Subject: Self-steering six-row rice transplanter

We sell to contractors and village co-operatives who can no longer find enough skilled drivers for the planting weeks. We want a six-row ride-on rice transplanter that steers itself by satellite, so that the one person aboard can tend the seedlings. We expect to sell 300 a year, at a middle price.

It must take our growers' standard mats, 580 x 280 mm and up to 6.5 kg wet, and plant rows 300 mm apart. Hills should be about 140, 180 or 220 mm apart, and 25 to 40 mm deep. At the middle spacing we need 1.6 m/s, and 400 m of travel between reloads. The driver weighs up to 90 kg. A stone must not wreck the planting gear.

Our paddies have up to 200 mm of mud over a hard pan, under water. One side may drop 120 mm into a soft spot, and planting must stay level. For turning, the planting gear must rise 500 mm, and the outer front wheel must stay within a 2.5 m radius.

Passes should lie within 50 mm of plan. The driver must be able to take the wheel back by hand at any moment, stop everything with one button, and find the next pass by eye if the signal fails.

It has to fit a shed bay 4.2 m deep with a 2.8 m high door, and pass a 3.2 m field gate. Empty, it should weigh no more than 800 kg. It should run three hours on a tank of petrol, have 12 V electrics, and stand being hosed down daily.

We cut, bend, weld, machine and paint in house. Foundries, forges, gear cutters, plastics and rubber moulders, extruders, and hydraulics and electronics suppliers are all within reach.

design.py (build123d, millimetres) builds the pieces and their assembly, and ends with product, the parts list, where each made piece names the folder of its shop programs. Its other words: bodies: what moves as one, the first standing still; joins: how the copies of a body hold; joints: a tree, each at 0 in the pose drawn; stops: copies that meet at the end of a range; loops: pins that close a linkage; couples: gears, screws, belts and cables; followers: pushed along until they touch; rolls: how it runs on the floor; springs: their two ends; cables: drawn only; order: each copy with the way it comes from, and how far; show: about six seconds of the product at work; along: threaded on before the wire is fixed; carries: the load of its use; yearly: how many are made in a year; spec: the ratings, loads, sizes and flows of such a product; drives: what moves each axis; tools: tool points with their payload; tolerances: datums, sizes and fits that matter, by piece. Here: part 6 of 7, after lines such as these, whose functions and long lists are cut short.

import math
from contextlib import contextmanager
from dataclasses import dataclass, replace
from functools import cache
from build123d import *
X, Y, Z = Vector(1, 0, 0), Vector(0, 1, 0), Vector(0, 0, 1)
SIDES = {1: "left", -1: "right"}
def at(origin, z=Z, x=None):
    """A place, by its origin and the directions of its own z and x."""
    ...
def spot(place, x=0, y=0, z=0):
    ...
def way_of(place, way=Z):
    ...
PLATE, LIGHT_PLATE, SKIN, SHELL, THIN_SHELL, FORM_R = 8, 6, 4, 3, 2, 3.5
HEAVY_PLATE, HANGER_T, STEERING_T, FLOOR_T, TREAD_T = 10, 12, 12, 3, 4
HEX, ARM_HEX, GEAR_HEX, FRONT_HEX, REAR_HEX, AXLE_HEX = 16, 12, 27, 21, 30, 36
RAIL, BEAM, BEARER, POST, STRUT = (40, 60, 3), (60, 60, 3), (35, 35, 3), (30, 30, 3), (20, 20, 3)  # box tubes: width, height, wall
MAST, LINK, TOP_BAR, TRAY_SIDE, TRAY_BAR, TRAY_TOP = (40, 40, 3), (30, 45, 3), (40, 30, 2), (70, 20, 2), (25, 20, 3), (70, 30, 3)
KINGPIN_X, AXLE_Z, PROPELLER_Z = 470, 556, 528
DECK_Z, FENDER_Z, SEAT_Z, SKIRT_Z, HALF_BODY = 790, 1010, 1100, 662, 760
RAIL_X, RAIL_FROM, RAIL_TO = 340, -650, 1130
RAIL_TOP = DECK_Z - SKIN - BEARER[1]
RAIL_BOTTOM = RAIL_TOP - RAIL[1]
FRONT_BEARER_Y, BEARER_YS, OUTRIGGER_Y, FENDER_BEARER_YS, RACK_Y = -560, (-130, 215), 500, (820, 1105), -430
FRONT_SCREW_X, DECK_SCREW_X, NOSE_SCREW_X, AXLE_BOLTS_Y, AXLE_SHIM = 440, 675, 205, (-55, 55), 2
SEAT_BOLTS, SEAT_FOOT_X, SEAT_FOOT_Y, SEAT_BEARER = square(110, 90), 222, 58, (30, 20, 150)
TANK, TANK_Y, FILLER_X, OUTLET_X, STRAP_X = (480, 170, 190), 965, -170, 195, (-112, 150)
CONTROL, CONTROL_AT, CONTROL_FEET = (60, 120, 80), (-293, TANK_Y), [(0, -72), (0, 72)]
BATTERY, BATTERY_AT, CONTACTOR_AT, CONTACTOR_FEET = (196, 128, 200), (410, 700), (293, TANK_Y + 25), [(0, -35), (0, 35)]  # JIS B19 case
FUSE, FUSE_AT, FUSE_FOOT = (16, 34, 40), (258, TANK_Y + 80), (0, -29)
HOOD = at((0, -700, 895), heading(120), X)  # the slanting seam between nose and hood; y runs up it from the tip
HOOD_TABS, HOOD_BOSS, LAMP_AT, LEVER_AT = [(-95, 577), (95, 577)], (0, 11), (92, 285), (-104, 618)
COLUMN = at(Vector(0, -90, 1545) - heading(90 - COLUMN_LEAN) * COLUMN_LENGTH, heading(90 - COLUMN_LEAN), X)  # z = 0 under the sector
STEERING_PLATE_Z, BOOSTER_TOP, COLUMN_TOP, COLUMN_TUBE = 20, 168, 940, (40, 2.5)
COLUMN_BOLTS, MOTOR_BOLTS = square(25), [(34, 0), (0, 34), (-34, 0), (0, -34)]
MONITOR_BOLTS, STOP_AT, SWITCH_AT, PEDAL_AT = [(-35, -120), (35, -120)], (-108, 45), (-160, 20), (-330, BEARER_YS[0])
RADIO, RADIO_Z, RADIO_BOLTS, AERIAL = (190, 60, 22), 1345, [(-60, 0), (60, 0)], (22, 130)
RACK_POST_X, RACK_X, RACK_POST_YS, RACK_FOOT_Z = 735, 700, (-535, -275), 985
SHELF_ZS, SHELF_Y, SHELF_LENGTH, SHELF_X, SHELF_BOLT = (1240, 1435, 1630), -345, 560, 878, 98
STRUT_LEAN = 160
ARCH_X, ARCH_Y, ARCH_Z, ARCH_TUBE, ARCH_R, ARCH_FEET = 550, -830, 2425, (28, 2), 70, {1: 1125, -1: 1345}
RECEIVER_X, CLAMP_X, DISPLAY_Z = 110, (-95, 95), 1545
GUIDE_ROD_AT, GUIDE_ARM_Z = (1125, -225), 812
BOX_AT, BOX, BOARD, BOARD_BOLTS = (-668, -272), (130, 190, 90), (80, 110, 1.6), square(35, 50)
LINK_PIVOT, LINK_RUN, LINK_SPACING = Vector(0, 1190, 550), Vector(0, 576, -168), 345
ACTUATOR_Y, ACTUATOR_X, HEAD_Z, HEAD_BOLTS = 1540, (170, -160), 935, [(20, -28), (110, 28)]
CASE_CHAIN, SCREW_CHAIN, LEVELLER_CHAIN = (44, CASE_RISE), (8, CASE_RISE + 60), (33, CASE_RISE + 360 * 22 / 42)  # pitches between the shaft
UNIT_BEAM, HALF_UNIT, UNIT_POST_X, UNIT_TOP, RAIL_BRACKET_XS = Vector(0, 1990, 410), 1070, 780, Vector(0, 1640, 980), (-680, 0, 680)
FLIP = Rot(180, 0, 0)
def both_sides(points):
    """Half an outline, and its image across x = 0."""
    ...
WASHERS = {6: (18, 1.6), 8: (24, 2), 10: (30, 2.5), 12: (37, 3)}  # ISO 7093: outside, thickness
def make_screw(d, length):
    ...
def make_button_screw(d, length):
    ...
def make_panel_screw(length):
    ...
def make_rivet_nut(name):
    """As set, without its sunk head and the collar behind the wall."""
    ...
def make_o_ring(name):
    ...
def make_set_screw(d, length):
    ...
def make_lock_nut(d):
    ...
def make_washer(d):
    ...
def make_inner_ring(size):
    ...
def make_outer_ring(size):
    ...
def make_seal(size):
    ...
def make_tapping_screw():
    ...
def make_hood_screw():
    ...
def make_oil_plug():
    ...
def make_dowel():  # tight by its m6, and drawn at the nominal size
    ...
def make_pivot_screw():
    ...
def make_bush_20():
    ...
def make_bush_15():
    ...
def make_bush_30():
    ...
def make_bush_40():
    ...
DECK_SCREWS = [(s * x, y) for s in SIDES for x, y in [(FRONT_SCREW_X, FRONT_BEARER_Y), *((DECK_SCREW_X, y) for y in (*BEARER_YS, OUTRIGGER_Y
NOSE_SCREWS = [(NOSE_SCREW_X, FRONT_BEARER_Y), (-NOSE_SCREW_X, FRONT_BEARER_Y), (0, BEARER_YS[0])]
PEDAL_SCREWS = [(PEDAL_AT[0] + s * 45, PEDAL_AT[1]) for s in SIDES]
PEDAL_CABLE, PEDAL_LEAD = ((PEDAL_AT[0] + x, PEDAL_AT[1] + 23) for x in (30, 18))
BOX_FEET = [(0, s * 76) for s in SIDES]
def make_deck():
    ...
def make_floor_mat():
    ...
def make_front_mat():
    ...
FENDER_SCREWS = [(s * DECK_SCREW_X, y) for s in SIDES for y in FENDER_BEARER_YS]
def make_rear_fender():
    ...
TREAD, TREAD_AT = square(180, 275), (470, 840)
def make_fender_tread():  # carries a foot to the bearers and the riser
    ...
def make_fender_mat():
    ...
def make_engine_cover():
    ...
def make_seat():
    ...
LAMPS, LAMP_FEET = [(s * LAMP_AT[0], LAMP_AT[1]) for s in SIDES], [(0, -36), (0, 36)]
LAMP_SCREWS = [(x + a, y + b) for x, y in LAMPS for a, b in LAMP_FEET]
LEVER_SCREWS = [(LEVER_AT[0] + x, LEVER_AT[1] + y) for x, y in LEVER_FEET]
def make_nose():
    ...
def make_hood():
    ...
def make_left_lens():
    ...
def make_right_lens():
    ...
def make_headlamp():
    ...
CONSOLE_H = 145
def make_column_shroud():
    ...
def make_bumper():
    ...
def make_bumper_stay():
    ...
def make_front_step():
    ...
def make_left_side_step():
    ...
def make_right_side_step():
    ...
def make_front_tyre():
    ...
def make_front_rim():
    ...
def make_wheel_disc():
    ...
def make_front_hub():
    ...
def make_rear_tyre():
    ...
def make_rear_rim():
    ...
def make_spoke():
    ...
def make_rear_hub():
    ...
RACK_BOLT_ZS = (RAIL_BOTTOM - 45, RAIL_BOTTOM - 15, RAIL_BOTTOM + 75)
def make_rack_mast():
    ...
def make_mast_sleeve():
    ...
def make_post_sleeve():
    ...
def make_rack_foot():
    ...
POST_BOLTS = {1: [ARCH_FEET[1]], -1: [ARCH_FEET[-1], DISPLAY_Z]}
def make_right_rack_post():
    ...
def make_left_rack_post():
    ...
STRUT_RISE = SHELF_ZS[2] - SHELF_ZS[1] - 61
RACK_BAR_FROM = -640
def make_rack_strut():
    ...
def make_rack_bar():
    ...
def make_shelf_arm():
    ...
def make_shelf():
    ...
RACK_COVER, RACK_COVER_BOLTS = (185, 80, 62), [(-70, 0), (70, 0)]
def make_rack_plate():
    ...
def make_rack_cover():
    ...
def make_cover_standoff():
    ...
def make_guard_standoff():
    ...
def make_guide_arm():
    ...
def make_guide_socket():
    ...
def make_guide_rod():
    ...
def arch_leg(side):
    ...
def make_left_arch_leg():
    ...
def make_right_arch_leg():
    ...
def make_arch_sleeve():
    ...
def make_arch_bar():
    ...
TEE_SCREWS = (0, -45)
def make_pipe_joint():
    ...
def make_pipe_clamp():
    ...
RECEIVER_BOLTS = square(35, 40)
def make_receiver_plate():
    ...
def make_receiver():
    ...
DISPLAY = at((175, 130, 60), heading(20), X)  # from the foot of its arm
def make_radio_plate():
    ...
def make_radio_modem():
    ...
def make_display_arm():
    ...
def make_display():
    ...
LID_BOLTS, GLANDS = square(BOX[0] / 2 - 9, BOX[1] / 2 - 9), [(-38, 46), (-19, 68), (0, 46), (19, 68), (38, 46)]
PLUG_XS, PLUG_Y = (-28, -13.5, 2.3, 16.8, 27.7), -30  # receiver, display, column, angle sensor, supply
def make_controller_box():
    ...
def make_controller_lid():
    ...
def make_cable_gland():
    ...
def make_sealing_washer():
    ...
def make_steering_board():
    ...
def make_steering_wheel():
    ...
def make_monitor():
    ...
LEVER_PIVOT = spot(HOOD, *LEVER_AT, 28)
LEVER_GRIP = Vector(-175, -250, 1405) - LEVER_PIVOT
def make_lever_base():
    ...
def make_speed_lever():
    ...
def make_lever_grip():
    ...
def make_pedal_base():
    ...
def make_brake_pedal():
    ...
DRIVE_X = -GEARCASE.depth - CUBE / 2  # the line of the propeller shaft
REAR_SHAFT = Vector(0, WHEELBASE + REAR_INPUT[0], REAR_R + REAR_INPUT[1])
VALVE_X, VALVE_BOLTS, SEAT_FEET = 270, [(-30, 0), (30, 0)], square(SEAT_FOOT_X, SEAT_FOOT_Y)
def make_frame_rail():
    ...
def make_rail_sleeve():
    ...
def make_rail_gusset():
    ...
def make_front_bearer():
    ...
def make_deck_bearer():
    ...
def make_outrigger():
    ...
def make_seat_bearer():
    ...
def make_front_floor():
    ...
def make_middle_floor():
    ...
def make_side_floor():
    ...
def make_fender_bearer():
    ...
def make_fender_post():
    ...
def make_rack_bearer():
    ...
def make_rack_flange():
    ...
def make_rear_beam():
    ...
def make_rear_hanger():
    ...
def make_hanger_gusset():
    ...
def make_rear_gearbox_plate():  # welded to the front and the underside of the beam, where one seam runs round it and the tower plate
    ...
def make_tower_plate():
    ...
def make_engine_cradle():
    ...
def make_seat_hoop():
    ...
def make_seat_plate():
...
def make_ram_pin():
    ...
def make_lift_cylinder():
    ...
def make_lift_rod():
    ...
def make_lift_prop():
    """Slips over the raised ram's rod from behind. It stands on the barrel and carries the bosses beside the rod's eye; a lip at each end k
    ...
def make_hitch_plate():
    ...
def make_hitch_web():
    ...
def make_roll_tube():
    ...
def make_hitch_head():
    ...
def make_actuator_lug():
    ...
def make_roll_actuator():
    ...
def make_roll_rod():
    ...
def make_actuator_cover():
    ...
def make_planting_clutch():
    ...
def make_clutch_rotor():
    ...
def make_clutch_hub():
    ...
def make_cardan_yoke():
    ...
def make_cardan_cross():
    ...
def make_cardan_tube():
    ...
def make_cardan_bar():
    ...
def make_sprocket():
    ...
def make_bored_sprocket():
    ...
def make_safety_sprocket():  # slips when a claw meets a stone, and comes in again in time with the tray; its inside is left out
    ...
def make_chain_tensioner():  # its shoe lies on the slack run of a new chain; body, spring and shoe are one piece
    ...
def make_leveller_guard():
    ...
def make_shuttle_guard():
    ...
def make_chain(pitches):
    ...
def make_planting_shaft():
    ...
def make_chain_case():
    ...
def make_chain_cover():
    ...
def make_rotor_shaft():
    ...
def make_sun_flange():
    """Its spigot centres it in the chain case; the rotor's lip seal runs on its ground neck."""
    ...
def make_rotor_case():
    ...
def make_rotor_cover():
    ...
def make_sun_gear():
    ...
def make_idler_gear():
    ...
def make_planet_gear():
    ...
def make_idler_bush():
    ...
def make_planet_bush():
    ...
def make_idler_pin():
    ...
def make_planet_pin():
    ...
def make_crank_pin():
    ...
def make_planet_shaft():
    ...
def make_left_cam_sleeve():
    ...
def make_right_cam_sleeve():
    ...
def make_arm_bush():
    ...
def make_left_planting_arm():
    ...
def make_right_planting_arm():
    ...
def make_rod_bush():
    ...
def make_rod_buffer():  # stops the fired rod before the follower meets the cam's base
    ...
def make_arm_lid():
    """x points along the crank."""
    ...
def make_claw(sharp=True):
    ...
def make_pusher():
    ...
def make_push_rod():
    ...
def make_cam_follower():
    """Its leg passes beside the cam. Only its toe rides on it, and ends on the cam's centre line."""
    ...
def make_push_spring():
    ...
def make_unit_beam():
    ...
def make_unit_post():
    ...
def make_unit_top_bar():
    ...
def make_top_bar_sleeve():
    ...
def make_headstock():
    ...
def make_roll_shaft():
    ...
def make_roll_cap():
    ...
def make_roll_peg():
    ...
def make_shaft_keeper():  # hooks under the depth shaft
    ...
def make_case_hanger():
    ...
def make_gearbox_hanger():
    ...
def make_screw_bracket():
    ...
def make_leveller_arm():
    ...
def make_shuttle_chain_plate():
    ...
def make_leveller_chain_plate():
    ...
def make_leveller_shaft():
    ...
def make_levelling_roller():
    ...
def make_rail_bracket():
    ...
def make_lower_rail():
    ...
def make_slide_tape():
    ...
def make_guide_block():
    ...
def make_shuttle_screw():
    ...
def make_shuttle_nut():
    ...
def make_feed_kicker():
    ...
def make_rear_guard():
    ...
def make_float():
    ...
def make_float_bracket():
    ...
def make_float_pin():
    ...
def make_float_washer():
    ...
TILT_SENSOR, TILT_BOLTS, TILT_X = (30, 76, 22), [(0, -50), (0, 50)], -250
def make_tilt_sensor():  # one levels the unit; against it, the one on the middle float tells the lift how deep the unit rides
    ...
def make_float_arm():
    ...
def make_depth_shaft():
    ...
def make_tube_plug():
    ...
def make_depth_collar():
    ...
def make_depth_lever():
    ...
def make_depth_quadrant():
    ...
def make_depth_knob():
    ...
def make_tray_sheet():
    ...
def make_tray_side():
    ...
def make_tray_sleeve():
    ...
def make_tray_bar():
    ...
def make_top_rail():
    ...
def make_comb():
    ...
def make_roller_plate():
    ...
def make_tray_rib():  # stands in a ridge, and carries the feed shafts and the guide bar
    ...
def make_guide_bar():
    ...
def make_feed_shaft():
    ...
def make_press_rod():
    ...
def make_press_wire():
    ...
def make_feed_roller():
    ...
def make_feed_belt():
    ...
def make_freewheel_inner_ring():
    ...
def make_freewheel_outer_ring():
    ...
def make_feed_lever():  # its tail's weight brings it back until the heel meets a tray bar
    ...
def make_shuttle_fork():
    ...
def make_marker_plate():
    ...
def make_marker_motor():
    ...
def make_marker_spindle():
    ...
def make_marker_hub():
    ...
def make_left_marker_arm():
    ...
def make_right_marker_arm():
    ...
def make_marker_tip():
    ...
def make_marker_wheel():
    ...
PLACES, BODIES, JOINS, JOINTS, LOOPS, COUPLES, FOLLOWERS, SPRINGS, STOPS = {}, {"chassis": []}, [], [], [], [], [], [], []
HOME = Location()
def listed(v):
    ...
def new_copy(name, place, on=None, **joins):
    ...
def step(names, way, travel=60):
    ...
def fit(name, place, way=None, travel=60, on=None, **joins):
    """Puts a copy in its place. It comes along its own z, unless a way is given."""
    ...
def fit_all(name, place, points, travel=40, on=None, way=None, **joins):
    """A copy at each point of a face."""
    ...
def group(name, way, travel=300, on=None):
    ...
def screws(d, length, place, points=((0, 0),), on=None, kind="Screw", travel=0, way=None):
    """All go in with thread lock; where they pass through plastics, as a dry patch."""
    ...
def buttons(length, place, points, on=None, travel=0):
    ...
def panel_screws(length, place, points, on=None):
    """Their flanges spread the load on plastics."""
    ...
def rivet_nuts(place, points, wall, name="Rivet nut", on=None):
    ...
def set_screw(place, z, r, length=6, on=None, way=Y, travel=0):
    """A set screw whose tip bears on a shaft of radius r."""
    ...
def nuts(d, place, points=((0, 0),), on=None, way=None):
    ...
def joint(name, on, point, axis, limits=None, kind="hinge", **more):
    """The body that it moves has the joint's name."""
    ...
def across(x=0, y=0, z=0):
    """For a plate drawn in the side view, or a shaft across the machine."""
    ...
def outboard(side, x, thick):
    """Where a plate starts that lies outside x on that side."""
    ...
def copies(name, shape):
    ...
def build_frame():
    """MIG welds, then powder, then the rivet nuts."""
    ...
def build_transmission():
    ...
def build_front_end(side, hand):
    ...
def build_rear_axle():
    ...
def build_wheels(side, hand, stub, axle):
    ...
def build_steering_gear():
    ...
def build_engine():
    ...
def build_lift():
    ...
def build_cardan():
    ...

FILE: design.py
def build_body():
    top, fender_top, up = Pos(0, 0, DECK_Z), Pos(0, 0, FENDER_Z), way_of(COLUMN)
    deck = fit("Deck", Pos(0, 0, SKIRT_Z), travel=500)
    panel_screws(16, top, DECK_SCREWS)
    fender = fit("Rear fender", top, travel=300)
    panel_screws(16, fender_top, FENDER_SCREWS)
    fit("Filler collar", Pos(FILLER_X, TANK_Y, FENDER_Z), press="Fuel tank-1")
    fit("Fuel cap", Pos(FILLER_X, TANK_Y, RAIL_TOP + 3 + FILLER_TOP + NECK_H))
    for turn in (HOME, Pos(0, 0, SHELL) * Rot(0, 180, 0)):
        for name in ("Floor mat", "Front mat"):
            fit(name, top * turn, Z, glue=deck)
    for side in SIDES:
        place = fender_top * Pos(side * TREAD_AT[0], TREAD_AT[1])
        tread = fit("Fender tread", place, glue=fender)  # with an elastic adhesive
        fit("Fender mat", place * Pos(0, 0, TREAD_T), glue=tread)
    fit("Engine cover", top, travel=330)
    fit("Seat", Pos(0, OUTRIGGER_Y, SEAT_Z))
    screws(8, 20, Pos(0, OUTRIGGER_Y, SEAT_Z + 6), SEAT_BOLTS)
    with group("column", up, 120):
        tube = fit("Column tube", COLUMN * Pos(0, 0, BOOSTER_TOP + PLATE))
        fit("Column flange", COLUMN * Pos(0, 0, BOOSTER_TOP), -up, weld=tube)
        fit("Column flange", COLUMN * Pos(0, 0, COLUMN_TOP - PLATE), weld=tube)
    screws(6, 20, COLUMN * Pos(0, 0, BOOSTER_TOP + PLATE), COLUMN_BOLTS)
    with group("nose", up, 750):
        nose = fit("Nose", HOME)
        rivet_nuts(HOOD, HOOD_TABS + LAMP_SCREWS + LEVER_SCREWS, nose, "Long rivet nut")
        fit_all("Headlamp", HOOD, LAMPS)
        buttons(20, HOOD * Pos(0, 0, 3), LAMP_SCREWS)
        hood = fit("Hood", HOOD, travel=120)
        panel_screws(20, HOOD * Pos(0, 0, SHELL), HOOD_TABS)
        fit("Hood screw", HOOD * Pos(*HOOD_BOSS, -SKIN) * FLIP, travel=18)
        for hand in SIDES.values():
            fit(f"{hand.title()} lens", HOOD, glue=hood)
        step([new_copy("Lever base", HOOD * Pos(*LEVER_AT)), new_copy("Speed lever", Pos(LEVER_PIVOT), "speed lever")], Z)
        buttons(20, HOOD * Pos(0, 0, 3), LEVER_SCREWS)
        fit("Lever grip", Pos(LEVER_PIVOT + LEVER_GRIP), travel=70, on="speed lever", press="Speed lever-1")
    panel_screws(20, top * Pos(0, 0, SHELL), NOSE_SCREWS)
    fit("Steering shaft", COLUMN * Pos(0, 0, BOOSTER_TOP - 35), travel=800, on="steering")
    fit("Column shroud", COLUMN * Pos(0, 0, COLUMN_TOP + SHELL - CONSOLE_H), travel=270)
    dash, motor = COLUMN * Pos(0, 0, COLUMN_TOP + SHELL), Pos(0, 0, COLUMN_TOP + SHELL + 3)
    with group("dash", up, 160):
        plate = fit("Dash plate", dash)
        fit("Monitor", dash, -up)
        buttons(12, dash * Pos(0, 0, 3), MONITOR_BOLTS)
        for name, place in (("Stop button", STOP_AT), ("Planting lever", SWITCH_AT)):
            fit(name, dash * Pos(*place, 3))
            fit("Stop button nut", dash * Pos(*place) * FLIP)
    step([new_copy("Steering motor", COLUMN * motor), new_copy("Steering rotor", COLUMN * motor, "steering")], up, 100)
    screws(6, 50, COLUMN * motor * Pos(0, 0, 36), MOTOR_BOLTS)
    set_screw(COLUMN * motor, 57, HEX / 2, 10, "steering")
    fit("Steering wheel", COLUMN * Pos(0, 0, WHEEL_SEAT), on="steering")
    screws(8, 20, COLUMN * Pos(0, 0, WHEEL_SEAT + 30), on="steering")
    step([new_copy("Pedal base", top * Pos(*PEDAL_AT)), new_copy("Brake pedal", top * Pos(*PEDAL_AT, 30), "brake pedal")], Z)
    buttons(20, top * Pos(0, 0, 3), PEDAL_SCREWS)
    joint("speed lever", "chassis", LEVER_PIVOT, X, [-25, 15], holds_by=["Lever base-1", "Speed lever-1"])
    joint("brake pedal", "chassis", Vector(*PEDAL_AT, DECK_Z + 30), X, [0, 30], holds_by=["Pedal base-1", "Brake pedal-1"])  # its own spring lifts it, and its latch holds it down


def build_rack(side, hand):
    out, x, (front, rear) = X * side, side * RACK_X, RACK_POST_YS
    with group(f"{hand} rack", out, 100):
        mast = fit("Rack mast", Pos(side * RACK_POST_X, RACK_Y, 0))
        fit_all("Mast sleeve", across(side * RACK_POST_X, RACK_Y), [(0, z) for z in RACK_BOLT_ZS], 50, weld=mast)
        foot = fit("Rack foot", at((x, front - 22, RACK_FOOT_Z), Y), -out, weld=mast)
        posts = {y: fit(f"{hand.title()} rack post", Pos(x, y, 0), weld=foot) for y in RACK_POST_YS}
        for y, post in posts.items():
            fit_all("Post sleeve", across(x, y), [(0, z) for z in POST_BOLTS[side]], weld=post)
        holders, arms = [posts] * 3, {}
        if side > 0:  # the top shelf stands on two slanting struts, above a covered plate
            low = fit("Rack bar", at((x, RACK_BAR_FROM, SHELF_ZS[1] + 21), Y), Z, weld=posts.values())
            struts = [fit("Rack strut", at((x, RACK_BAR_FROM + y, SHELF_ZS[1] + 36), Vector(0, STRUT_LEAN, STRUT_RISE).normalized(), X), Z, weld=low) for y in (25, 265)]
            high = fit("Rack bar", at((x, RACK_BAR_FROM + 60, SHELF_ZS[2] - 10), Y), Z, weld=struts)
            holders[2] = dict.fromkeys(RACK_POST_YS, high)
            panel = at((x - POST[0] / 2, RACK_Y, SHELF_ZS[0] + 100), -out)
            fit("Rack plate", panel, weld=posts.values())
        else:
            panel = at((x - POST[0] / 2 + 2 * SHELL + 1, (front + rear) / 2, RADIO_Z), out, -Y)
            fit("Radio plate", panel, weld=posts.values())
        for z, holder in zip(SHELF_ZS, holders):
            for y in RACK_POST_YS:
                arms[y, z] = fit("Shelf arm", at((side * SHELF_X, y, z - STRUT[0] / 2), out, Z), weld=holder[y])
        arm = fit("Guide arm", Pos(side * (RACK_POST_X + MAST[0] / 2), RACK_Y, GUIDE_ARM_Z) * Rot(0, 90 - 90 * side, 0), out, weld=mast)
        socket = at((side * GUIDE_ROD_AT[0], GUIDE_ROD_AT[1], GUIDE_ARM_Z), Z, out)
        fit("Guide socket", socket, out, weld=arm)
        for (y, z), shelf_arm in arms.items():
            rivet_nuts(Pos(side * SHELF_X, y, z), [(s * SHELF_BOLT, 0) for s in SIDES], shelf_arm)
        fit("Guide rod", socket * Pos(0, 0, -560), -Z)
        set_screw(socket, 0, 5, way=X)
        if side < 0:
            fit("Radio modem", panel, -out)
            buttons(12, panel * Pos(0, 0, SHELL), RADIO_BOLTS)
        for z in SHELF_ZS:
            fit("Shelf", Pos(side * SHELF_X, SHELF_Y, z), [Z * 5, out * 350])
            panel_screws(16, Pos(side * SHELF_X, 0, z + SHELL), [(s * SHELF_BOLT, y) for s in SIDES for y in RACK_POST_YS])
        if side > 0:
            fit_all("Cover standoff", panel * Pos(0, 0, LIGHT_PLATE), RACK_COVER_BOLTS, 12)
            fit("Rack cover", panel * Pos(0, 0, LIGHT_PLATE), travel=80)
            panel_screws(12, panel * Pos(0, 0, LIGHT_PLATE + 0.1 + RACK_COVER[2]), RACK_COVER_BOLTS)
    screws(10, 50, at((side * (RACK_POST_X + MAST[0] / 2), RACK_Y, 0), out, Z), [(z, 0) for z in RACK_BOLT_ZS])


def build_guidance():
    crown = Pos(RECEIVER_X, ARCH_Y, ARCH_Z)
    with group("arch", -Y, 500):
        bar = fit("Arch bar", across(0, ARCH_Y, ARCH_Z))
        for x in CLAMP_X:
            fit("Pipe clamp", crown * Pos(x, 0, 0), X, 620, clamp=bar)
        for side, hand in SIDES.items():
            corner = Pos(side * ARCH_X, ARCH_Y, ARCH_Z)
            fit("Pipe joint", corner, X * side)
            with group(f"{hand} arch leg", -Z, 60):
                tube = fit(f"{hand.title()} arch leg", HOME)
                fit_all("Arch sleeve", across(arch_leg(side)[-1][0], 0, ARCH_FEET[side]), [(y, 0) for y in RACK_POST_YS], weld=tube)
            for z in TEE_SCREWS:
                set_screw(corner, z, ARCH_TUBE[0] / 2)
        with group("receiver", Z, 40):
            fit("Receiver plate", crown * Pos(0, 0, 20))
            fit("Receiver", crown * Pos(0, 0, 24))
            buttons(12, crown * Pos(0, 0, 20) * FLIP, RECEIVER_BOLTS)
        screws(6, 16, crown * Pos(0, 0, 24), [(x, s * 22) for x in CLAMP_X for s in SIDES])
    for side in SIDES:
        bolts = [(y, 0) for y in RACK_POST_YS]
        screws(8, 70, at((side * (RACK_X - POST[0] / 2 - ARCH_TUBE[0]), 0, ARCH_FEET[side]), -X * side), bolts)
        nuts(8, at((side * (RACK_X + POST[0] / 2), 0, ARCH_FEET[side]), X * side), bolts)
    foot = Pos(POST[0] / 2 - RACK_X, RACK_POST_YS[1], DISPLAY_Z)
    fit("Display arm", foot, X)
    screws(8, 40, foot * at((-POST[0], 0, 0), -X))
    fit("Display", foot * DISPLAY, travel=20)
    box = Pos(*BOX_AT, DECK_Z + 0.1)
    with group("controller", [Z * 10, Y * 300]):
        fit("Controller box", box)
        fit_all("Cable gland", box * at((0, -BOX[1] / 2, 0), -Y), GLANDS, 12)
        fit("Steering board", box * Pos(0, 0, 14), travel=90)
        screws(3, 8, box * Pos(0, 0, 14 + BOARD[2]), BOARD_BOLTS)
    fit_all("Sealing washer", box * Pos(0, 0, 3), BOX_FEET, BOX[2] + 20)
    buttons(20, box * Pos(0, 0, 3 + WASHERS[6][1]), BOX_FEET, travel=BOX[2] + 25)
    under = box * Pos(0, 0, -SKIN) * FLIP
    fit_all("Washer M6", under, BOX_FEET, 15)
    nuts(6, under * Pos(0, 0, WASHERS[6][1]), BOX_FEET)
    fit("Controller lid", box * Pos(0, 0, BOX[2] - 4), travel=20)
    screws(4, 12, box * Pos(0, 0, BOX[2]), LID_BOLTS)


build_frame()
with group("front axle", -Z, 250):
    build_transmission()
    stubs = {side: build_front_end(side, hand) for side, hand in SIDES.items()}
for side in SIDES:
    fit_all("Axle shim", across(outboard(side, RAIL_X + RAIL[0] / 2, AXLE_SHIM), 0, RAIL_BOTTOM + RAIL[1] / 2), [(y, 0) for y in AXLE_BOLTS_Y], 33, way=Z)
    screws(12, 70, at((side * (RAIL_X + RAIL[0] / 2 + AXLE_SHIM + PLATE), 0, RAIL_BOTTOM + RAIL[1] / 2), X * side), [(y, 0) for y in AXLE_BOLTS_Y])
    nuts(12, at((side * (RAIL_X - RAIL[0] / 2), 0, RAIL_BOTTOM + RAIL[1] / 2), -X * side), [(y, 0) for y in AXLE_BOLTS_Y])
axles = build_rear_axle()
build_steering_gear()
build_engine()
build_lift()
build_body()

for side, hand in SIDES.items():
    build_rack(side, hand)
build_guidance()
build_cardan()
for side, hand in SIDES.items():
    build_wheels(side, hand, stubs[side], axles[side])


# ================================================================ Cables and hoses
CABLES = []


def cable(d, *route, r=0, finish="black rubber"):
    """Corners of a route, rounded to r. A body's name among them carries the corners that follow it."""
    body, stops = "chassis", []
    for item in route:
        if isinstance(item, str):
            body = item
        else:
            stops.append((body, Vector(item)))
    legs = [b - a for (_, a), (_, b) in zip(stops, stops[1:])]
    room = [leg.length * (0.9 if k in (0, len(legs) - 1) else 0.48) for k, leg in enumerate(legs)]
    through = [(*stops[0], legs[0])]
    for k, (body, p) in enumerate(stops[1:-1]):
        a, b = legs[k].normalized(), legs[k + 1].normalized()
        t = min(room[k], room[k + 1], max(2 * d, (r or 6 * d) * math.tan(math.radians(a.get_angle(b) / 2))))
        through += [(body, p - a * t, a), (body, p + b * t, b)]
    CABLES.append({"d": d, "finish": finish, "through": [[body, listed(p), listed(way.normalized())] for body, p, way in through + [(*stops[-1], legs[-1])]]})


def into_box(k):
    """Through a gland and down onto its plug on the board."""
    x, y, high = BOX_AT[0] + GLANDS[k][0], BOX_AT[1], GLANDS[k][1]
    return [(x, y - 165, DECK_Z + high), (x, y - 66, DECK_Z + high), *((BOX_AT[0] + PLUG_XS[k], y + PLUG_Y, DECK_Z + z) for z in (high, 14 + BOARD[2]))]


def hank(x, y, z, wide, high, turns=1):
    """Spare cable, coiled between the right rack's posts."""
    return [(x + 2.3 * k, y + wide * a, z + high * b) for k, (a, b) in enumerate([(1, 1), (1, -1), (-1, -1), (-1, 1)] * turns + [(1, 1)])]


def from_unit(end, column, row):
    """Out of a plug in the front (-1) or rear (1) of the machine controller."""
    return [(CONTROL_AT[0] + 15 * column, CONTROL_AT[1] + end * y, RAIL_TOP + 20 + 22 * row) for y in (CONTROL[1] / 2, CONTROL[1] / 2 + 65)]


def on_column(*points):
    return [spot(COLUMN, *p) for p in points]


def along_link(x):
    pivot = LINK_PIVOT + Vector(x, 0, LINK_SPACING)
    return [pivot + Vector(0, -70, -70), "lift", pivot + LINK_RUN * 0.12, pivot + LINK_RUN * 0.8, "hitch"]


RAM_PLACE, LOOSE = PLACES["Lift cylinder"][0], 400
# Guidance kit: receiver, display, steering motor, angle sensor, supply
cable(8, (200, ARCH_Y, 2485), (265, ARCH_Y, 2485), (262, -794, 2385), (170, -790, 2380), (110, -790, 2425), (-60, -792, 2430), (-320, -805, 2495), (-525, -805, 2420), (-531, -822, 2250), (-531, -822, 1470),
      (-585, -700, 1362), (-650, -560, 1366), *hank(-648, -405, 1200, 105, 150, 2), (-600, -300, 1000), (-690, -440, 940), *into_box(0), r=LOOSE)
cable(7, spot(PLACES["Display"][0], 40, 0, 0), spot(PLACES["Display"][0], 40, 0, -60), (-600, -240, 1500), (-645, -255, 1400), (-640, -262, 1290), *hank(-672, -390, 1110, 85, 75, 2), (-650, -330, 950), (-675, -440, 915), *into_box(1), r=LOOSE)
cable(6, (-RACK_X, -340, RADIO_Z + RADIO[1] / 2), (-RACK_X, -340, 1420), (-650, -320, 1440), (-600, -270, 1480), spot(PLACES["Display"][0], 58, 0, -60), spot(PLACES["Display"][0], 58, 0, 0))
cable(7, *on_column((-70, -32, 968), (-120, -55, 968), (-90, -85, 830), (-18, -85, 790), (-18, -28, 735), (-18, -28, 290)), (-30, -380, 680), (-30, -400, 605), (-10, -785, 600), (-20, -785, 690), (-200, -750, 720), (-330, -700, 830),
      (-590, -400, 1010), *hank(-615, -300, 1090, 55, 60)[2:], (-600, -260, 940), (-655, -440, 905), *into_box(2), r=LOOSE)
cable(5, spot(SECTOR, 0, 0, BOSS_TOP + 18), spot(SECTOR, 0, 0, BOSS_TOP + 60), (-30, -225, 600), (-500, -260, 605), (-649, -470, 605), (-649, -465, 790), *into_box(3))
cable(7, *from_unit(-1, 0, 0), (-280, 790, 680), (-280, -200, 680), (-500, -320, 615), (-630, -475, 615), (-630, -465, 780), *into_box(4))
# Battery, earth, contactor, controller, fuse, key switch and coil, engine, fans, hydrostatic unit, dash, stop button, planting lever, lamps
cable(8, (333, 665, 965), (298, 665, 965), (298, 665, 768), (197, 665, 768), (197, 375, 768), (170, 375, 768), finish="red rubber")
cable(8, (487, 665, 965), (535, 665, 965), (535, 665, 720), (360, 665, 720))
cable(8, (340, 672, 965), (340, 790, 965), (303, 792, 900), (303, 860, 810), (303, CONTACTOR_AT[1] - 24, 810), finish="red rubber")
cable(8, (283, CONTACTOR_AT[1] - 24, 810), (283, 795, 825), (-290, 795, 825), *from_unit(-1, 0, 2)[::-1], finish="red rubber")
cable(8, (293, CONTACTOR_AT[1] + 24, 810), (293, 1095, 810), (FUSE_AT[0], 1095, 766), (FUSE_AT[0], FUSE_AT[1] + FUSE[1] / 2, 766), finish="red rubber")
cable(8, (FUSE_AT[0], FUSE_AT[1] + 9, RAIL_TOP + 3 + FUSE[2]), (FUSE_AT[0], 1065, 890), (-250, 1065, 890), (-250, 830, 890), (-272, 770, 860), (-272, 770, 715), (-272, -290, 715), (-20, -325, 715),
      *on_column((-10, -40, 340), (-12, -35, 735), (-14, -105, 800), (-14, -105, 888)), finish="red rubber")
cable(10, *from_unit(-1, 1, 0), (-245, 790, 700), (-225, 370, 700), (-205, 370, 835), (-150, 370, 835))
cable(5, *from_unit(-1, -1, 2), (-312, 785, 870), (-395, 785, 870), (-395, 737, 870))
cable(5, (-415, 737, 870), (-415, 775, 870), (-585, 775, 870), (-585, 737, 870))
cable(8, *from_unit(-1, 0, 1), (-262, 780, 725), (-262, 260, 725), (110, 260, 725), (110, 165, 725), (110, 165, 685))
cable(12, *from_unit(-1, -1, 0), (-297, 780, 700), (-295, -310, 700), (0, -310, 700), *on_column((0, -29, 340), (0, -29, 735), (0, -95, 800), (0, -95, 888)))
cable(7, *on_column((-85, -100, 915), (-125, -100, 915), (-125, -60, 850), (-112, 42, 850), (-112, 42, 903)), finish="red rubber")
cable(7, *on_column((-104, 48, 903), (-104, 48, 860), (-55, 120, 860), (-50, 110, 968), (-32, 70, 968)), finish="red rubber")
cable(6, *on_column((-85, -120, 915), (-165, -120, 915), (-165, -70, 850), (*SWITCH_AT, 850), (*SWITCH_AT, 906)))
for side in SIDES:
    cable(4, *on_column((22 + 4 * side, -100, 888), (22 + 4 * side, -100, 800), (20 + 4 * side, -24, 735), (20 + 4 * side, -24, 670)),
          *(spot(HOOD, *q) for q in ((3 * side, 380, -45), (3 * side, 380, 58), (side * LAMP_AT[0], 350, 58), (side * LAMP_AT[0], LAMP_AT[1] + 25, 58))))
# Lift valve, side clutches, lift sensor, planting clutch, roll actuator, markers, tilt sensors
for s in SIDES:
    cable(5, (-278, 905, 793 + 3 * s), (-278, 820, 793 + 3 * s), (222 - 3 * s, 820, 793 + 3 * s), (222 - 3 * s, 830, 735), (222 - 3 * s, 1222 + 6 * s, 735), (VALVE_X + 19 * s, 1222 + 6 * s, 713), (VALVE_X + 19 * s, 1180, 713))
    cable(5, *from_unit(1, 0, 1.5 + s / 2)[:1], (-293, 1150 + 8 * s, 804 + 11 * s), (-293, 1150 + 8 * s, 720), (-230, 1030, 700 + 3 * s), (s * 280, REAR_SHAFT.Y, 640), (s * 410, REAR_SHAFT.Y, 640), (s * 410, REAR_SHAFT.Y, REAR_SHAFT.Z + 42))
cable(5, *from_unit(1, 1, 2), (-120, 1075, 850), (-35, 1075, 850), (-35, 1160, 720), "lift cylinder", spot(RAM_PLACE, -45, 0, 110), spot(RAM_PLACE, -22.5, 0, 110))
cable(5, *from_unit(1, -1, 0)[:1], (-308, 1160, 771), (-210, 1160, 600), (-210, 1100, PROPELLER_Z), (DRIVE_X - 38, 1100, PROPELLER_Z))
cable(7, *from_unit(1, 1, 1), *along_link(-100), (-100, 1790, 760), (-100, 1720, 880), (-100, 1600, 920), (-90, 1585, 958), (-60, 1575, 958), (-62, 1570, 1019), (-50, ACTUATOR_Y, 1019), (30, ACTUATOR_Y, 1019), r=80)
cable(9, *from_unit(1, 0, 0), *along_link(-114), (-114, 1800, 730), (-114, 1840, 600), "unit roll", (-260, 1945, 450), (-1030, 1945, 450), (-1060, 1950, 427), (-1106, 1950, 427), r=80)
cable(6, *both_sides([(-1113, 1975, 444), (-1080, 1975, 470), (-1000, 2014, 455)]))
cable(5, *from_unit(1, -1, 2), *along_link(-128), (-128, 1800, 730), (-128, 1840, 620), "unit roll", (-350, 1930, 475), (-350, UNIT_BEAM.Y, 454), (TILT_X - TILT_SENSOR[1] / 2, UNIT_BEAM.Y, 454), r=80)
cable(5, "unit roll", (TILT_X + TILT_SENSOR[1] / 2, UNIT_BEAM.Y, 454), (-150, UNIT_BEAM.Y, 454), (-150, 1940, 454), (-150, 1940, 345), (64, 1940, 345), (64, 2110, 320), (55, 2180, 235),
      "float 2", spot(PLACES["Tilt sensor"][0], 0, -85, 14), spot(PLACES["Tilt sensor"][0], 0, -TILT_SENSOR[1] / 2, 14))
# The speed lever's and the pedal's leads; the pedal's cable to the neutral valve
cable(5, spot(HOOD, *LEVER_AT), spot(HOOD, *LEVER_AT, -30), (-55, -230, 950), (-45, -215, 735), (-284, -190, 735), (-284, 780, 730), *from_unit(-1, 1, 2)[::-1])
cable(4, (*PEDAL_LEAD, DECK_Z), (*PEDAL_LEAD, 744), (-308, 300, 744), (-308, 790, 744), *from_unit(-1, -1, 1)[::-1])
cable(5, (*PEDAL_CABLE, DECK_Z), (*PEDAL_CABLE, 735), (130, 135, 735), (130, 135, 685))
# Oil from the tank to the pump, through the torque generator to the lift valve and the ram, and back through the cooler; case drain; coolant; petrol
cable(16, (185, -460, 712), (185, -250, 712), (185, 30, 612), (185, 119.6, 600))
cable(12, (150, 122.6, 668), (150, -60, 668), (150, -285, 625), (41, -285, 625))
cable(12, (41, -292, 595), (285, -292, 595), (285, -150, 713), (285, 1075, 713))
cable(12, (255, 1075, 713), (255, 980, 713), (200, 860, 660), (-450, 760, 660), (-450, 582, 660), (-450, 582, 772), (-450, 632, 772))
cable(12, (-410, 632, 772), (-410, 582, 772), (-410, 570, 660), (-250, 430, 650), (-250, -330, 650), (-250, -380, 712), (-250, -460, 712))
cable(12, (150, 150, 685), (150, 150, 730), (215, 60, 730), (215, -400, 722), (215, -460, 722))
cable(12, (230, 1100, 713), (130, 1100, 713), (130, 1110, 900), (0, 1110, 900), (0, 1165, 820), "lift cylinder", spot(RAM_PLACE, 0, -36, 170), spot(RAM_PLACE, 0, -32, 90))
cable(16, (-300, 668, 772), (-180, 668, 772), (-180, 570, 745), (-130, 570, 745), r=48)
cable(16, (-315, 692, 965), (-315, 760, 965), (-282, 765, 860), (-282, 765, 750), (-150, 740, 700), (-90, 690, 700), (-90, 615, 700), r=48)
cable(7, *((OUTLET_X, y, z) for y, z in ((TANK_Y, RAIL_TOP + 9), (TANK_Y, 985), (855, 985), (848, 750), (725, 750), (700, 900))), (148, 620, 900), (148, 550, 900), (115, 550, 900))

if __name__ == "__main__":
    assembly = Compound(children=[
        *copies("Rear beam", make_rear_beam()),  # Rear beam
        *copies("Rear hanger", make_rear_hanger()),  # Rear hanger
        *copies("Hanger gusset", make_hanger_gusset()),  # Hanger gusset
        *copies("Tower plate", make_tower_plate()),  # Tower plate
        *copies("Rear gearbox plate", make_rear_gearbox_plate()),  # Rear gearbox plate
        *copies("Frame rail", make_frame_rail()),  # Frame rail
        *copies("Rail sleeve", make_rail_sleeve()),  # Rail sleeve
        *copies("Rail gusset", make_rail_gusset()),  # Rail gusset
        *copies("Rack bearer", make_rack_bearer()),  # Rack bearer
        *copies("Front bearer", make_front_bearer()),  # Front bearer
        *copies("Deck bearer", make_deck_bearer()),  # Deck bearer
        *copies("Engine cradle", make_engine_cradle()),  # Engine cradle
        *copies("Rack flange", make_rack_flange()),  # Rack flange
        *copies("Outrigger", make_outrigger()),  # Outrigger
        *copies("Seat bearer", make_seat_bearer()),  # Seat bearer
        *copies("Left side step", make_left_side_step()),  # Left side step
        *copies("Steering cheek", make_steering_cheek()),  # Steering cheek
        *copies("Fender post", make_fender_post()),  # Fender post
        *copies("Right side step", make_right_side_step()),  # Right side step
        *copies("Front floor", make_front_floor()),  # Front floor
        *copies("Side floor", make_side_floor()),  # Side floor
        *copies("Middle floor", make_middle_floor()),  # Middle floor
        *copies("Side tray", make_side_tray()),  # Side tray
        *copies("Radiator tray", make_radiator_tray()),  # Radiator tray
        *copies("Steering plate", make_steering_plate()),  # Steering plate
        *copies("Sector boss", make_sector_boss()),  # Sector boss
        *copies("Steering stop", make_steering_stop()),  # Steering stop
        *copies("Tank tray", make_tank_tray()),  # Tank tray
        *copies("End stop", make_end_stop()),  # End stop
        *copies("Fender bearer", make_fender_bearer()),  # Fender bearer
        *copies("Bumper stay", make_bumper_stay()),  # Bumper stay
        *copies("Bumper", make_bumper()),  # Bumper
        *copies("Front step", make_front_step()),  # Front step
        *copies("Rivet nut", make_rivet_nut("Rivet nut")),  # Rivet nut
        *copies("Long rivet nut", make_rivet_nut("Long rivet nut")),  # Long rivet nut
        *copies("Right gearcase", make_right_gearcase()),  # Right gearcase
        *copies("Seal 25", make_seal(25)),  # Seal 25
        *copies("Bearing 6205 inner", make_inner_ring("6205")),  # Bearing 6205 inner
        *copies("Bearing 6205 outer", make_outer_ring("6205")),  # Bearing 6205 outer
        *copies("Dowel", make_dowel()),  # Dowel
        *copies("Differential", make_differential()),  # Differential
        *copies("Ring gear", make_ring_gear()),  # Ring gear
        *copies("Screw M8x25", make_screw(8, 25)),  # Screw M8x25
        *copies("Countershaft", make_countershaft()),  # Countershaft
        *copies("Input pinion", make_input_pinion()),  # Input pinion
        *copies("Counter gear", make_counter_gear()),  # Counter gear
        *copies("Left gearcase", make_left_gearcase()),  # Left gearcase
        *copies("Oil plug", make_oil_plug()),  # Oil plug
        *copies("Hydrostatic unit", make_hydrostatic_unit()),  # Hydrostatic unit
        *copies("Motor shaft", make_motor_shaft()),  # Motor shaft
        *copies("Pump shaft", make_pump_shaft()),  # Pump shaft
        *copies("Pump pulley", make_pump_pulley()),  # Pump pulley
        *copies("Washer M8", make_washer(8)),  # Washer M8
        *copies("Screw M8x16", make_screw(8, 16)),  # Screw M8x16
        *copies("Take-off gearbox", make_gearbox(TAKE_OFF_BOX, [X])),  # Take-off gearbox
        *copies("Take-off gearbox wheel", make_gearbox_wheel(TAKE_OFF_BOX)),  # Take-off gearbox wheel
        *copies("Take-off gearbox pinion", make_gearbox_pinion(TAKE_OFF_BOX)),  # Take-off gearbox pinion
        *copies("Screw M8x90", make_screw(8, 90)),  # Screw M8x90
        *copies("Axle tube", make_axle_tube()),  # Axle tube
        *copies("Axle hanger", make_axle_hanger()),  # Axle hanger
        *copies("Axle flange", make_axle_flange()),  # Axle flange
        *copies("Screw M8x20", make_screw(8, 20)),  # Screw M8x20
        *copies("Half shaft", make_half_shaft()),  # Half shaft
        *copies("Kingpin case", make_kingpin_case()),  # Kingpin case
        *copies("Mitre gear", make_mitre_gear()),  # Mitre gear
        *copies("Kingpin lid", make_kingpin_lid()),  # Kingpin lid
        *copies("Screw M6x16", make_screw(6, 16)),  # Screw M6x16
        *copies("Kingpin", make_kingpin()),  # Kingpin
        *copies("Kingpin O-ring", make_o_ring("Kingpin")),  # Kingpin O-ring
        *copies("Bearing 6005 inner", make_inner_ring("6005")),  # Bearing 6005 inner
        *copies("Bearing 6005 outer", make_outer_ring("6005")),  # Bearing 6005 outer
        *copies("Kingpin shaft", make_kingpin_shaft()),  # Kingpin shaft
        *copies("Bevel pinion", make_bevel_pinion()),  # Bevel pinion
        *copies("Screw M6x20", make_screw(6, 20)),  # Screw M6x20
        *copies("Final case", make_final_case()),  # Final case
        *copies("Kingpin bush", make_kingpin_bush()),  # Kingpin bush
        *copies("Crown wheel", make_crown_wheel()),  # Crown wheel
        *copies("Front axle", make_front_axle()),  # Front axle
        *copies("Final cover", make_final_cover()),  # Final cover
        *copies("Left steering arm", make_left_steering_arm()),  # Left steering arm
        *copies("Screw M10x30", make_screw(10, 30)),  # Screw M10x30
        *copies("Keeper screw", make_keeper_screw()),  # Keeper screw
        *copies("Right steering arm", make_right_steering_arm()),  # Right steering arm
        *copies("Axle shim", make_axle_shim()),  # Axle shim
        *copies("Screw M12x70", make_screw(12, 70)),  # Screw M12x70
        *copies("Lock nut M12", make_lock_nut(12)),  # Lock nut M12
        *copies("Propeller shaft", make_propeller_shaft()),  # Propeller shaft
        *copies("Rear gearbox", make_gearbox(REAR_BOX, [X, -X])),  # Rear gearbox
        *copies("Rear gearbox wheel", make_gearbox_wheel(REAR_BOX)),  # Rear gearbox wheel
        *copies("Rear gearbox pinion", make_gearbox_pinion(REAR_BOX)),  # Rear gearbox pinion
        *copies("Screw M8x130", make_screw(8, 130)),  # Screw M8x130
        *copies("Set screw M6x6", make_set_screw(6, 6)),  # Set screw M6x6
        *copies("Clutch coil", make_clutch_coil()),  # Clutch coil
        *copies("Screw M6x12", make_screw(6, 12)),  # Screw M6x12
        *copies("Rear cross shaft", make_rear_cross_shaft()),  # Rear cross shaft
        *copies("Side clutch", make_side_clutch()),  # Side clutch
        *copies("Set screw M6x10", make_set_screw(6, 10)),  # Set screw M6x10
        *copies("Rear case", make_rear_case()),  # Rear case
        *copies("Bearing 6007 inner", make_inner_ring("6007")),  # Bearing 6007 inner
        *copies("Bearing 6007 outer", make_outer_ring("6007")),  # Bearing 6007 outer
        *copies("Rear pinion", make_rear_pinion()),  # Rear pinion
        *copies("Rear gear", make_rear_gear()),  # Rear gear
        *copies("Rear axle", make_rear_axle()),  # Rear axle
        *copies("Bearing 6207 inner", make_inner_ring("6207")),  # Bearing 6207 inner
        *copies("Bearing 6207 outer", make_outer_ring("6207")),  # Bearing 6207 outer
        *copies("Rear cover", make_rear_cover()),  # Rear cover
        *copies("Seal 35", make_seal(35)),  # Seal 35
        *copies("Planting clutch", make_planting_clutch()),  # Planting clutch
        *copies("Clutch rotor", make_clutch_rotor()),  # Clutch rotor
        *copies("Clutch hub", make_clutch_hub()),  # Clutch hub
        *copies("Bush 30", make_bush_30()),  # Bush 30
        *copies("Torque generator", make_torque_generator()),  # Torque generator
        *copies("Generator spool", make_generator_spool()),  # Generator spool
        *copies("Steering pinion", make_steering_pinion()),  # Steering pinion
        *copies("Sector", make_sector()),  # Sector
        *copies("Sector shaft", make_sector_shaft()),  # Sector shaft
        *copies("Sensor magnet", make_sensor_magnet()),  # Sensor magnet
        *copies("Circlip 30", make_circlip_30()),  # Circlip 30
        *copies("Angle sensor", make_angle_sensor()),  # Angle sensor
        *copies("Screw M4x12", make_screw(4, 12)),  # Screw M4x12
        *copies("Tie rod", make_tie_rod()),  # Tie rod
        *copies("Jam nut M16", make_jam_nut_m16()),  # Jam nut M16
        *copies("Tie rod end", make_tie_rod_end()),  # Tie rod end
        *copies("Tie rod ball", make_tie_rod_ball()),  # Tie rod ball
        *copies("Screw M12x60", make_screw(12, 60)),  # Screw M12x60
        *copies("Engine mount", make_engine_mount()),  # Engine mount
        *copies("Screw M10x16", make_screw(10, 16)),  # Screw M10x16
        *copies("Engine", make_engine()),  # Engine
        *copies("Crankshaft", make_crankshaft()),  # Crankshaft
        *copies("Screw M10x18", make_screw(10, 18)),  # Screw M10x18
        *copies("Heat shield", make_heat_shield()),  # Heat shield
        *copies("Button screw M6x12", make_button_screw(6, 12)),  # Button screw M6x12
        *copies("Engine pulley", make_engine_pulley()),  # Engine pulley
        *copies("V-belt", make_v_belt()),  # V-belt
        *copies("Seat hoop", make_seat_hoop()),  # Seat hoop
        *copies("Seat plate", make_seat_plate()),  # Seat plate
        *copies("Fuel tank", make_fuel_tank()),  # Fuel tank
        *copies("Filler neck", make_filler_neck()),  # Filler neck
        *copies("Tank strap", make_tank_strap()),  # Tank strap
        *copies("Button screw M6x16", make_button_screw(6, 16)),  # Button screw M6x16
        *copies("Tank grommet", make_tank_grommet()),  # Tank grommet
        *copies("Machine controller", make_machine_controller()),  # Machine controller
        *copies("Battery", make_battery()),  # Battery
        *copies("Battery strap", make_battery_strap()),  # Battery strap
        *copies("Radiator", make_radiator()),  # Radiator
        *copies("Button screw M6x20", make_button_screw(6, 20)),  # Button screw M6x20
        *copies("Main contactor", make_main_contactor()),  # Main contactor
        *copies("Fuse holder", make_fuse_holder()),  # Fuse holder
        *copies("Oil tank", make_oil_tank()),  # Oil tank
        *copies("Lift valve", make_lift_valve()),  # Lift valve
        *copies("Screw M6x60", make_screw(6, 60)),  # Screw M6x60
        *copies("Link tie", make_link_tie()),  # Link tie
        *copies("Lower link", make_lower_link()),  # Lower link
        *copies("Link boss", make_link_boss()),  # Link boss
        *copies("Lift cylinder", make_lift_cylinder()),  # Lift cylinder
        *copies("Lift rod", make_lift_rod()),  # Lift rod
        *copies("Upper link", make_upper_link()),  # Upper link
        *copies("Pin washer", make_pin_washer()),  # Pin washer
        *copies("Link pin", make_link_pin()),  # Link pin
        *copies("Lock nut M16", make_lock_nut(16)),  # Lock nut M16
        *copies("Ram pin", make_ram_pin()),  # Ram pin
        *copies("Roll tube", make_roll_tube()),  # Roll tube
        *copies("Hitch web", make_hitch_web()),  # Hitch web
        *copies("Hitch plate", make_hitch_plate()),  # Hitch plate
        *copies("Hitch head", make_hitch_head()),  # Hitch head
        *copies("Actuator lug", make_actuator_lug()),  # Actuator lug
        *copies("Bush 40", make_bush_40()),  # Bush 40
        *copies("Lift prop", make_lift_prop()),  # Lift prop
        *copies("Deck", make_deck()),  # Deck
        *copies("Panel screw M6x16", make_panel_screw(16)),  # Panel screw M6x16
        *copies("Rear fender", make_rear_fender()),  # Rear fender
        *copies("Filler collar", make_filler_collar()),  # Filler collar
        *copies("Fuel cap", make_fuel_cap()),  # Fuel cap
        *copies("Floor mat", make_floor_mat()),  # Floor mat
        *copies("Front mat", make_front_mat()),  # Front mat
        *copies("Fender tread", make_fender_tread()),  # Fender tread
        *copies("Fender mat", make_fender_mat()),  # Fender mat
        *copies("Engine cover", make_engine_cover()),  # Engine cover
        *copies("Seat", make_seat()),  # Seat
        *copies("Column tube", make_column_tube()),  # Column tube
        *copies("Column flange", make_column_flange()),  # Column flange
        *copies("Nose", make_nose()),  # Nose
        *copies("Headlamp", make_headlamp()),  # Headlamp
        *copies("Hood", make_hood()),  # Hood
        *copies("Panel screw M6x20", make_panel_screw(20)),  # Panel screw M6x20
        *copies("Hood screw", make_hood_screw()),  # Hood screw
        *copies("Left lens", make_left_lens()),  # Left lens
        *copies("Right lens", make_right_lens()),  # Right lens
        *copies("Lever base", make_lever_base()),  # Lever base
        *copies("Speed lever", make_speed_lever()),  # Speed lever
        *copies("Lever grip", make_lever_grip()),  # Lever grip
        *copies("Steering shaft", make_steering_shaft()),  # Steering shaft
        *copies("Column shroud", make_column_shroud()),  # Column shroud
        *copies("Dash plate", make_dash_plate()),  # Dash plate
        *copies("Monitor", make_monitor()),  # Monitor
        *copies("Stop button", make_stop_button()),  # Stop button
        *copies("Stop button nut", make_stop_button_nut()),  # Stop button nut
        *copies("Planting lever", make_planting_lever()),  # Planting lever
        *copies("Steering motor", make_steering_motor()),  # Steering motor
        *copies("Steering rotor", make_steering_rotor()),  # Steering rotor
        *copies("Screw M6x50", make_screw(6, 50)),  # Screw M6x50
        *copies("Steering wheel", make_steering_wheel()),  # Steering wheel
        *copies("Pedal base", make_pedal_base()),  # Pedal base
        *copies("Brake pedal", make_brake_pedal()),  # Brake pedal
        *copies("Rack mast", make_rack_mast()),  # Rack mast
        *copies("Mast sleeve", make_mast_sleeve()),  # Mast sleeve
        *copies("Rack foot", make_rack_foot()),  # Rack foot
        *copies("Left rack post", make_left_rack_post()),  # Left rack post
        *copies("Post sleeve", make_post_sleeve()),  # Post sleeve
        *copies("Rack bar", make_rack_bar()),  # Rack bar
        *copies("Rack strut", make_rack_strut()),  # Rack strut
        *copies("Rack plate", make_rack_plate()),  # Rack plate
        *copies("Shelf arm", make_shelf_arm()),  # Shelf arm
        *copies("Guide arm", make_guide_arm()),  # Guide arm
        *copies("Guide socket", make_guide_socket()),  # Guide socket
        *copies("Guide rod", make_guide_rod()),  # Guide rod
        *copies("Shelf", make_shelf()),  # Shelf
        *copies("Cover standoff", make_cover_standoff()),  # Cover standoff
        *copies("Rack cover", make_rack_cover()),  # Rack cover
        *copies("Panel screw M6x12", make_panel_screw(12)),  # Panel screw M6x12
        *copies("Screw M10x50", make_screw(10, 50)),  # Screw M10x50
        *copies("Right rack post", make_right_rack_post()),  # Right rack post
        *copies("Radio plate", make_radio_plate()),  # Radio plate
        *copies("Radio modem", make_radio_modem()),  # Radio modem
        *copies("Arch bar", make_arch_bar()),  # Arch bar
        *copies("Pipe clamp", make_pipe_clamp()),  # Pipe clamp
        *copies("Pipe joint", make_pipe_joint()),  # Pipe joint
        *copies("Left arch leg", make_left_arch_leg()),  # Left arch leg
        *copies("Arch sleeve", make_arch_sleeve()),  # Arch sleeve
        *copies("Right arch leg", make_right_arch_leg()),  # Right arch leg
        *copies("Receiver plate", make_receiver_plate()),  # Receiver plate
        *copies("Receiver", make_receiver()),  # Receiver
        *copies("Screw M8x70", make_screw(8, 70)),  # Screw M8x70
        *copies("Lock nut M8", make_lock_nut(8)),  # Lock nut M8
        *copies("Display arm", make_display_arm()),  # Display arm
        *copies("Screw M8x40", make_screw(8, 40)),  # Screw M8x40
        *copies("Display", make_display()),  # Display
        *copies("Controller box", make_controller_box()),  # Controller box
        *copies("Cable gland", make_cable_gland()),  # Cable gland
        *copies("Steering board", make_steering_board()),  # Steering board
        *copies("Screw M3x8", make_screw(3, 8)),  # Screw M3x8
        *copies("Sealing washer", make_sealing_washer()),  # Sealing washer
        *copies("Washer M6", make_washer(6)),  # Washer M6
        *copies("Lock nut M6", make_lock_nut(6)),  # Lock nut M6
        *copies("Controller lid", make_controller_lid()),  # Controller lid
        *copies("Cardan yoke", make_cardan_yoke()),  # Cardan yoke
        *copies("Cardan cross", make_cardan_cross()),  # Cardan cross
        *copies("Cardan tube", make_cardan_tube()),  # Cardan tube
        *copies("Cardan bar", make_cardan_bar()),  # Cardan bar
        *copies("Unit beam", make_unit_beam()),  # Unit beam
        *copies("Headstock", make_headstock()),  # Headstock
        *copies("Roll shaft", make_roll_shaft()),  # Roll shaft
        *copies("Unit post", make_unit_post()),  # Unit post
        *copies("Unit top bar", make_unit_top_bar()),  # Unit top bar
        *copies("Top bar sleeve", make_top_bar_sleeve()),  # Top bar sleeve
        *copies("Roll peg", make_roll_peg()),  # Roll peg
        *copies("Gearbox hanger", make_gearbox_hanger()),  # Gearbox hanger
        *copies("Rail bracket", make_rail_bracket()),  # Rail bracket
        *copies("Screw bracket", make_screw_bracket()),  # Screw bracket
        *copies("Shuttle chain plate", make_shuttle_chain_plate()),  # Shuttle chain plate
        *copies("Leveller chain plate", make_leveller_chain_plate()),  # Leveller chain plate
        *copies("Leveller arm", make_leveller_arm()),  # Leveller arm
        *copies("Case hanger", make_case_hanger()),  # Case hanger
        *copies("Depth quadrant", make_depth_quadrant()),  # Depth quadrant
        *copies("Marker plate", make_marker_plate()),  # Marker plate
        *copies("Rear guard", make_rear_guard()),  # Rear guard
        *copies("Bush 20", make_bush_20()),  # Bush 20
        *copies("Depth shaft", make_depth_shaft()),  # Depth shaft
        *copies("Depth lever", make_depth_lever()),  # Depth lever
        *copies("Float arm", make_float_arm()),  # Float arm
        *copies("Depth collar", make_depth_collar()),  # Depth collar
        *copies("Tube plug", make_tube_plug()),  # Tube plug
        *copies("Shaft keeper", make_shaft_keeper()),  # Shaft keeper
        *copies("Depth knob", make_depth_knob()),  # Depth knob
        *copies("Float bracket", make_float_bracket()),  # Float bracket
        *copies("Float washer", make_float_washer()),  # Float washer
        *copies("Float pin", make_float_pin()),  # Float pin
        *copies("Float", make_float()),  # Float
        *copies("Tilt sensor", make_tilt_sensor()),  # Tilt sensor
        *copies("Planting gearbox", make_gearbox(PLANTING_BOX, [-X])),  # Planting gearbox
        *copies("Planting gearbox wheel", make_gearbox_wheel(PLANTING_BOX)),  # Planting gearbox wheel
        *copies("Planting gearbox pinion", make_gearbox_pinion(PLANTING_BOX)),  # Planting gearbox pinion
        *copies("Chain case", make_chain_case()),  # Chain case
        *copies("Bearing hex inner", make_inner_ring("hex")),  # Bearing hex inner
        *copies("Bearing hex outer", make_outer_ring("hex")),  # Bearing hex outer
        *copies("Chain tensioner", make_chain_tensioner()),  # Chain tensioner
        *copies("Screw M5x10", make_screw(5, 10)),  # Screw M5x10
        *copies("Sprocket", make_sprocket()),  # Sprocket
        *copies("Safety sprocket", make_safety_sprocket()),  # Safety sprocket
        *copies("Case chain", make_chain(CASE_CHAIN[0])),  # Case chain
        *copies("Chain cover", make_chain_cover()),  # Chain cover
        *copies("Screw M6x35", make_screw(6, 35)),  # Screw M6x35
        *copies("Rotor shaft", make_rotor_shaft()),  # Rotor shaft
        *copies("Sun flange", make_sun_flange()),  # Sun flange
        *copies("Screw M5x14", make_screw(5, 14)),  # Screw M5x14
        *copies("Rotor cover", make_rotor_cover()),  # Rotor cover
        *copies("Planet pin", make_planet_pin()),  # Planet pin
        *copies("Idler pin", make_idler_pin()),  # Idler pin
        *copies("Sun gear", make_sun_gear()),  # Sun gear
        *copies("Idler gear", make_idler_gear()),  # Idler gear
        *copies("Idler bush", make_idler_bush()),  # Idler bush
        *copies("Planet gear", make_planet_gear()),  # Planet gear
        *copies("Planet bush", make_planet_bush()),  # Planet bush
        *copies("Planet shaft", make_planet_shaft()),  # Planet shaft
        *copies("Crank pin", make_crank_pin()),  # Crank pin
        *copies("Rotor case", make_rotor_case()),  # Rotor case
        *copies("Left cam sleeve", make_left_cam_sleeve()),  # Left cam sleeve
        *copies("Arm bush", make_arm_bush()),  # Arm bush
        *copies("Screw M5x16", make_screw(5, 16)),  # Screw M5x16
        *copies("Left planting arm", make_left_planting_arm()),  # Left planting arm
        *copies("Seal 50", make_seal(50)),  # Seal 50
        *copies("Rod bush", make_rod_bush()),  # Rod bush
        *copies("Seal 8", make_seal(8)),  # Seal 8
        *copies("Cam follower", make_cam_follower()),  # Cam follower
        *copies("Push spring", make_push_spring()),  # Push spring
        *copies("Rod buffer", make_rod_buffer()),  # Rod buffer
        *copies("Push rod", make_push_rod()),  # Push rod
        *copies("Pusher", make_pusher()),  # Pusher
        *copies("Screw M4x8", make_screw(4, 8)),  # Screw M4x8
        *copies("Arm lid", make_arm_lid()),  # Arm lid
        *copies("Claw", make_claw()),  # Claw
        *copies("Screw M5x12", make_screw(5, 12)),  # Screw M5x12
        *copies("Right cam sleeve", make_right_cam_sleeve()),  # Right cam sleeve
        *copies("Right planting arm", make_right_planting_arm()),  # Right planting arm
        *copies("Guard standoff", make_guard_standoff()),  # Guard standoff
        *copies("Bored sprocket", make_bored_sprocket()),  # Bored sprocket
        *copies("Shuttle chain", make_chain(SCREW_CHAIN[0])),  # Shuttle chain
        *copies("Shuttle guard", make_shuttle_guard()),  # Shuttle guard
        *copies("Feed kicker", make_feed_kicker()),  # Feed kicker
        *copies("Shuttle nut", make_shuttle_nut()),  # Shuttle nut
        *copies("Shuttle screw", make_shuttle_screw()),  # Shuttle screw
        *copies("Washer M10", make_washer(10)),  # Washer M10
        *copies("Screw M10x20", make_screw(10, 20)),  # Screw M10x20
        *copies("Levelling roller", make_levelling_roller()),  # Levelling roller

        *copies("Leveller shaft", make_leveller_shaft()),  # Leveller shaft
        *copies("Leveller chain", make_chain(LEVELLER_CHAIN[0])),  # Leveller chain
        *copies("Leveller guard", make_leveller_guard()),  # Leveller guard
        *copies("Planting shaft", make_planting_shaft()),  # Planting shaft
        *copies("Tray side", make_tray_side()),  # Tray side
        *copies("Tray bar", make_tray_bar()),  # Tray bar
        *copies("Top rail", make_top_rail()),  # Top rail
        *copies("Tray rib", make_tray_rib()),  # Tray rib
        *copies("Tray sleeve", make_tray_sleeve()),  # Tray sleeve
        *copies("Shuttle fork", make_shuttle_fork()),  # Shuttle fork
        *copies("Guide block", make_guide_block()),  # Guide block
        *copies("Guide bar", make_guide_bar()),  # Guide bar
        *copies("Bush 15", make_bush_15()),  # Bush 15
        *copies("Roller plate", make_roller_plate()),  # Roller plate
        *copies("Button screw M6x30", make_button_screw(6, 30)),  # Button screw M6x30
        *copies("Feed lever", make_feed_lever()),  # Feed lever
        *copies("Freewheel outer ring", make_freewheel_outer_ring()),  # Freewheel outer ring
        *copies("Freewheel inner ring", make_freewheel_inner_ring()),  # Freewheel inner ring
        *copies("Feed roller", make_feed_roller()),  # Feed roller
        *copies("Feed shaft", make_feed_shaft()),  # Feed shaft
        *copies("Set screw M6x20", make_set_screw(6, 20)),  # Set screw M6x20
        *copies("Feed belt", make_feed_belt()),  # Feed belt
        *copies("Screw M6x45", make_screw(6, 45)),  # Screw M6x45
        *copies("Lower rail", make_lower_rail()),  # Lower rail
        *copies("Slide tape", make_slide_tape()),  # Slide tape
        *copies("Tray sheet", make_tray_sheet()),  # Tray sheet
        *copies("Tapping screw", make_tapping_screw()),  # Tapping screw
        *copies("Comb", make_comb()),  # Comb
        *copies("Press wire", make_press_wire()),  # Press wire
        *copies("Press rod", make_press_rod()),  # Press rod
        *copies("Marker motor", make_marker_motor()),  # Marker motor
        *copies("Marker spindle", make_marker_spindle()),  # Marker spindle
        *copies("Marker hub", make_marker_hub()),  # Marker hub
        *copies("Left marker arm", make_left_marker_arm()),  # Left marker arm
        *copies("Marker tip", make_marker_tip()),  # Marker tip
        *copies("Marker wheel", make_marker_wheel()),  # Marker wheel
        *copies("Pivot screw", make_pivot_screw()),  # Pivot screw
        *copies("Right marker arm", make_right_marker_arm()),  # Right marker arm
        *copies("Roll cap", make_roll_cap()),  # Roll cap
        *copies("Screw M12x25", make_screw(12, 25)),  # Screw M12x25
        *copies("Roll actuator", make_roll_actuator()),  # Roll actuator
        *copies("Roll rod", make_roll_rod()),  # Roll rod
        *copies("Actuator cover", make_actuator_cover()),  # Actuator cover
        *copies("Front hub", make_front_hub()),  # Front hub
        *copies("Wheel disc", make_wheel_disc()),  # Wheel disc
        *copies("Front rim", make_front_rim()),  # Front rim
        *copies("Front tyre", make_front_tyre()),  # Front tyre
        *copies("Rear hub", make_rear_hub()),  # Rear hub
        *copies("Spoke", make_spoke()),  # Spoke
        *copies("Rear rim", make_rear_rim()),  # Rear rim
        *copies("Rear tyre", make_rear_tyre()),  # Rear tyre
        *copies("Washer M12", make_washer(12)),  # Washer M12
    ])
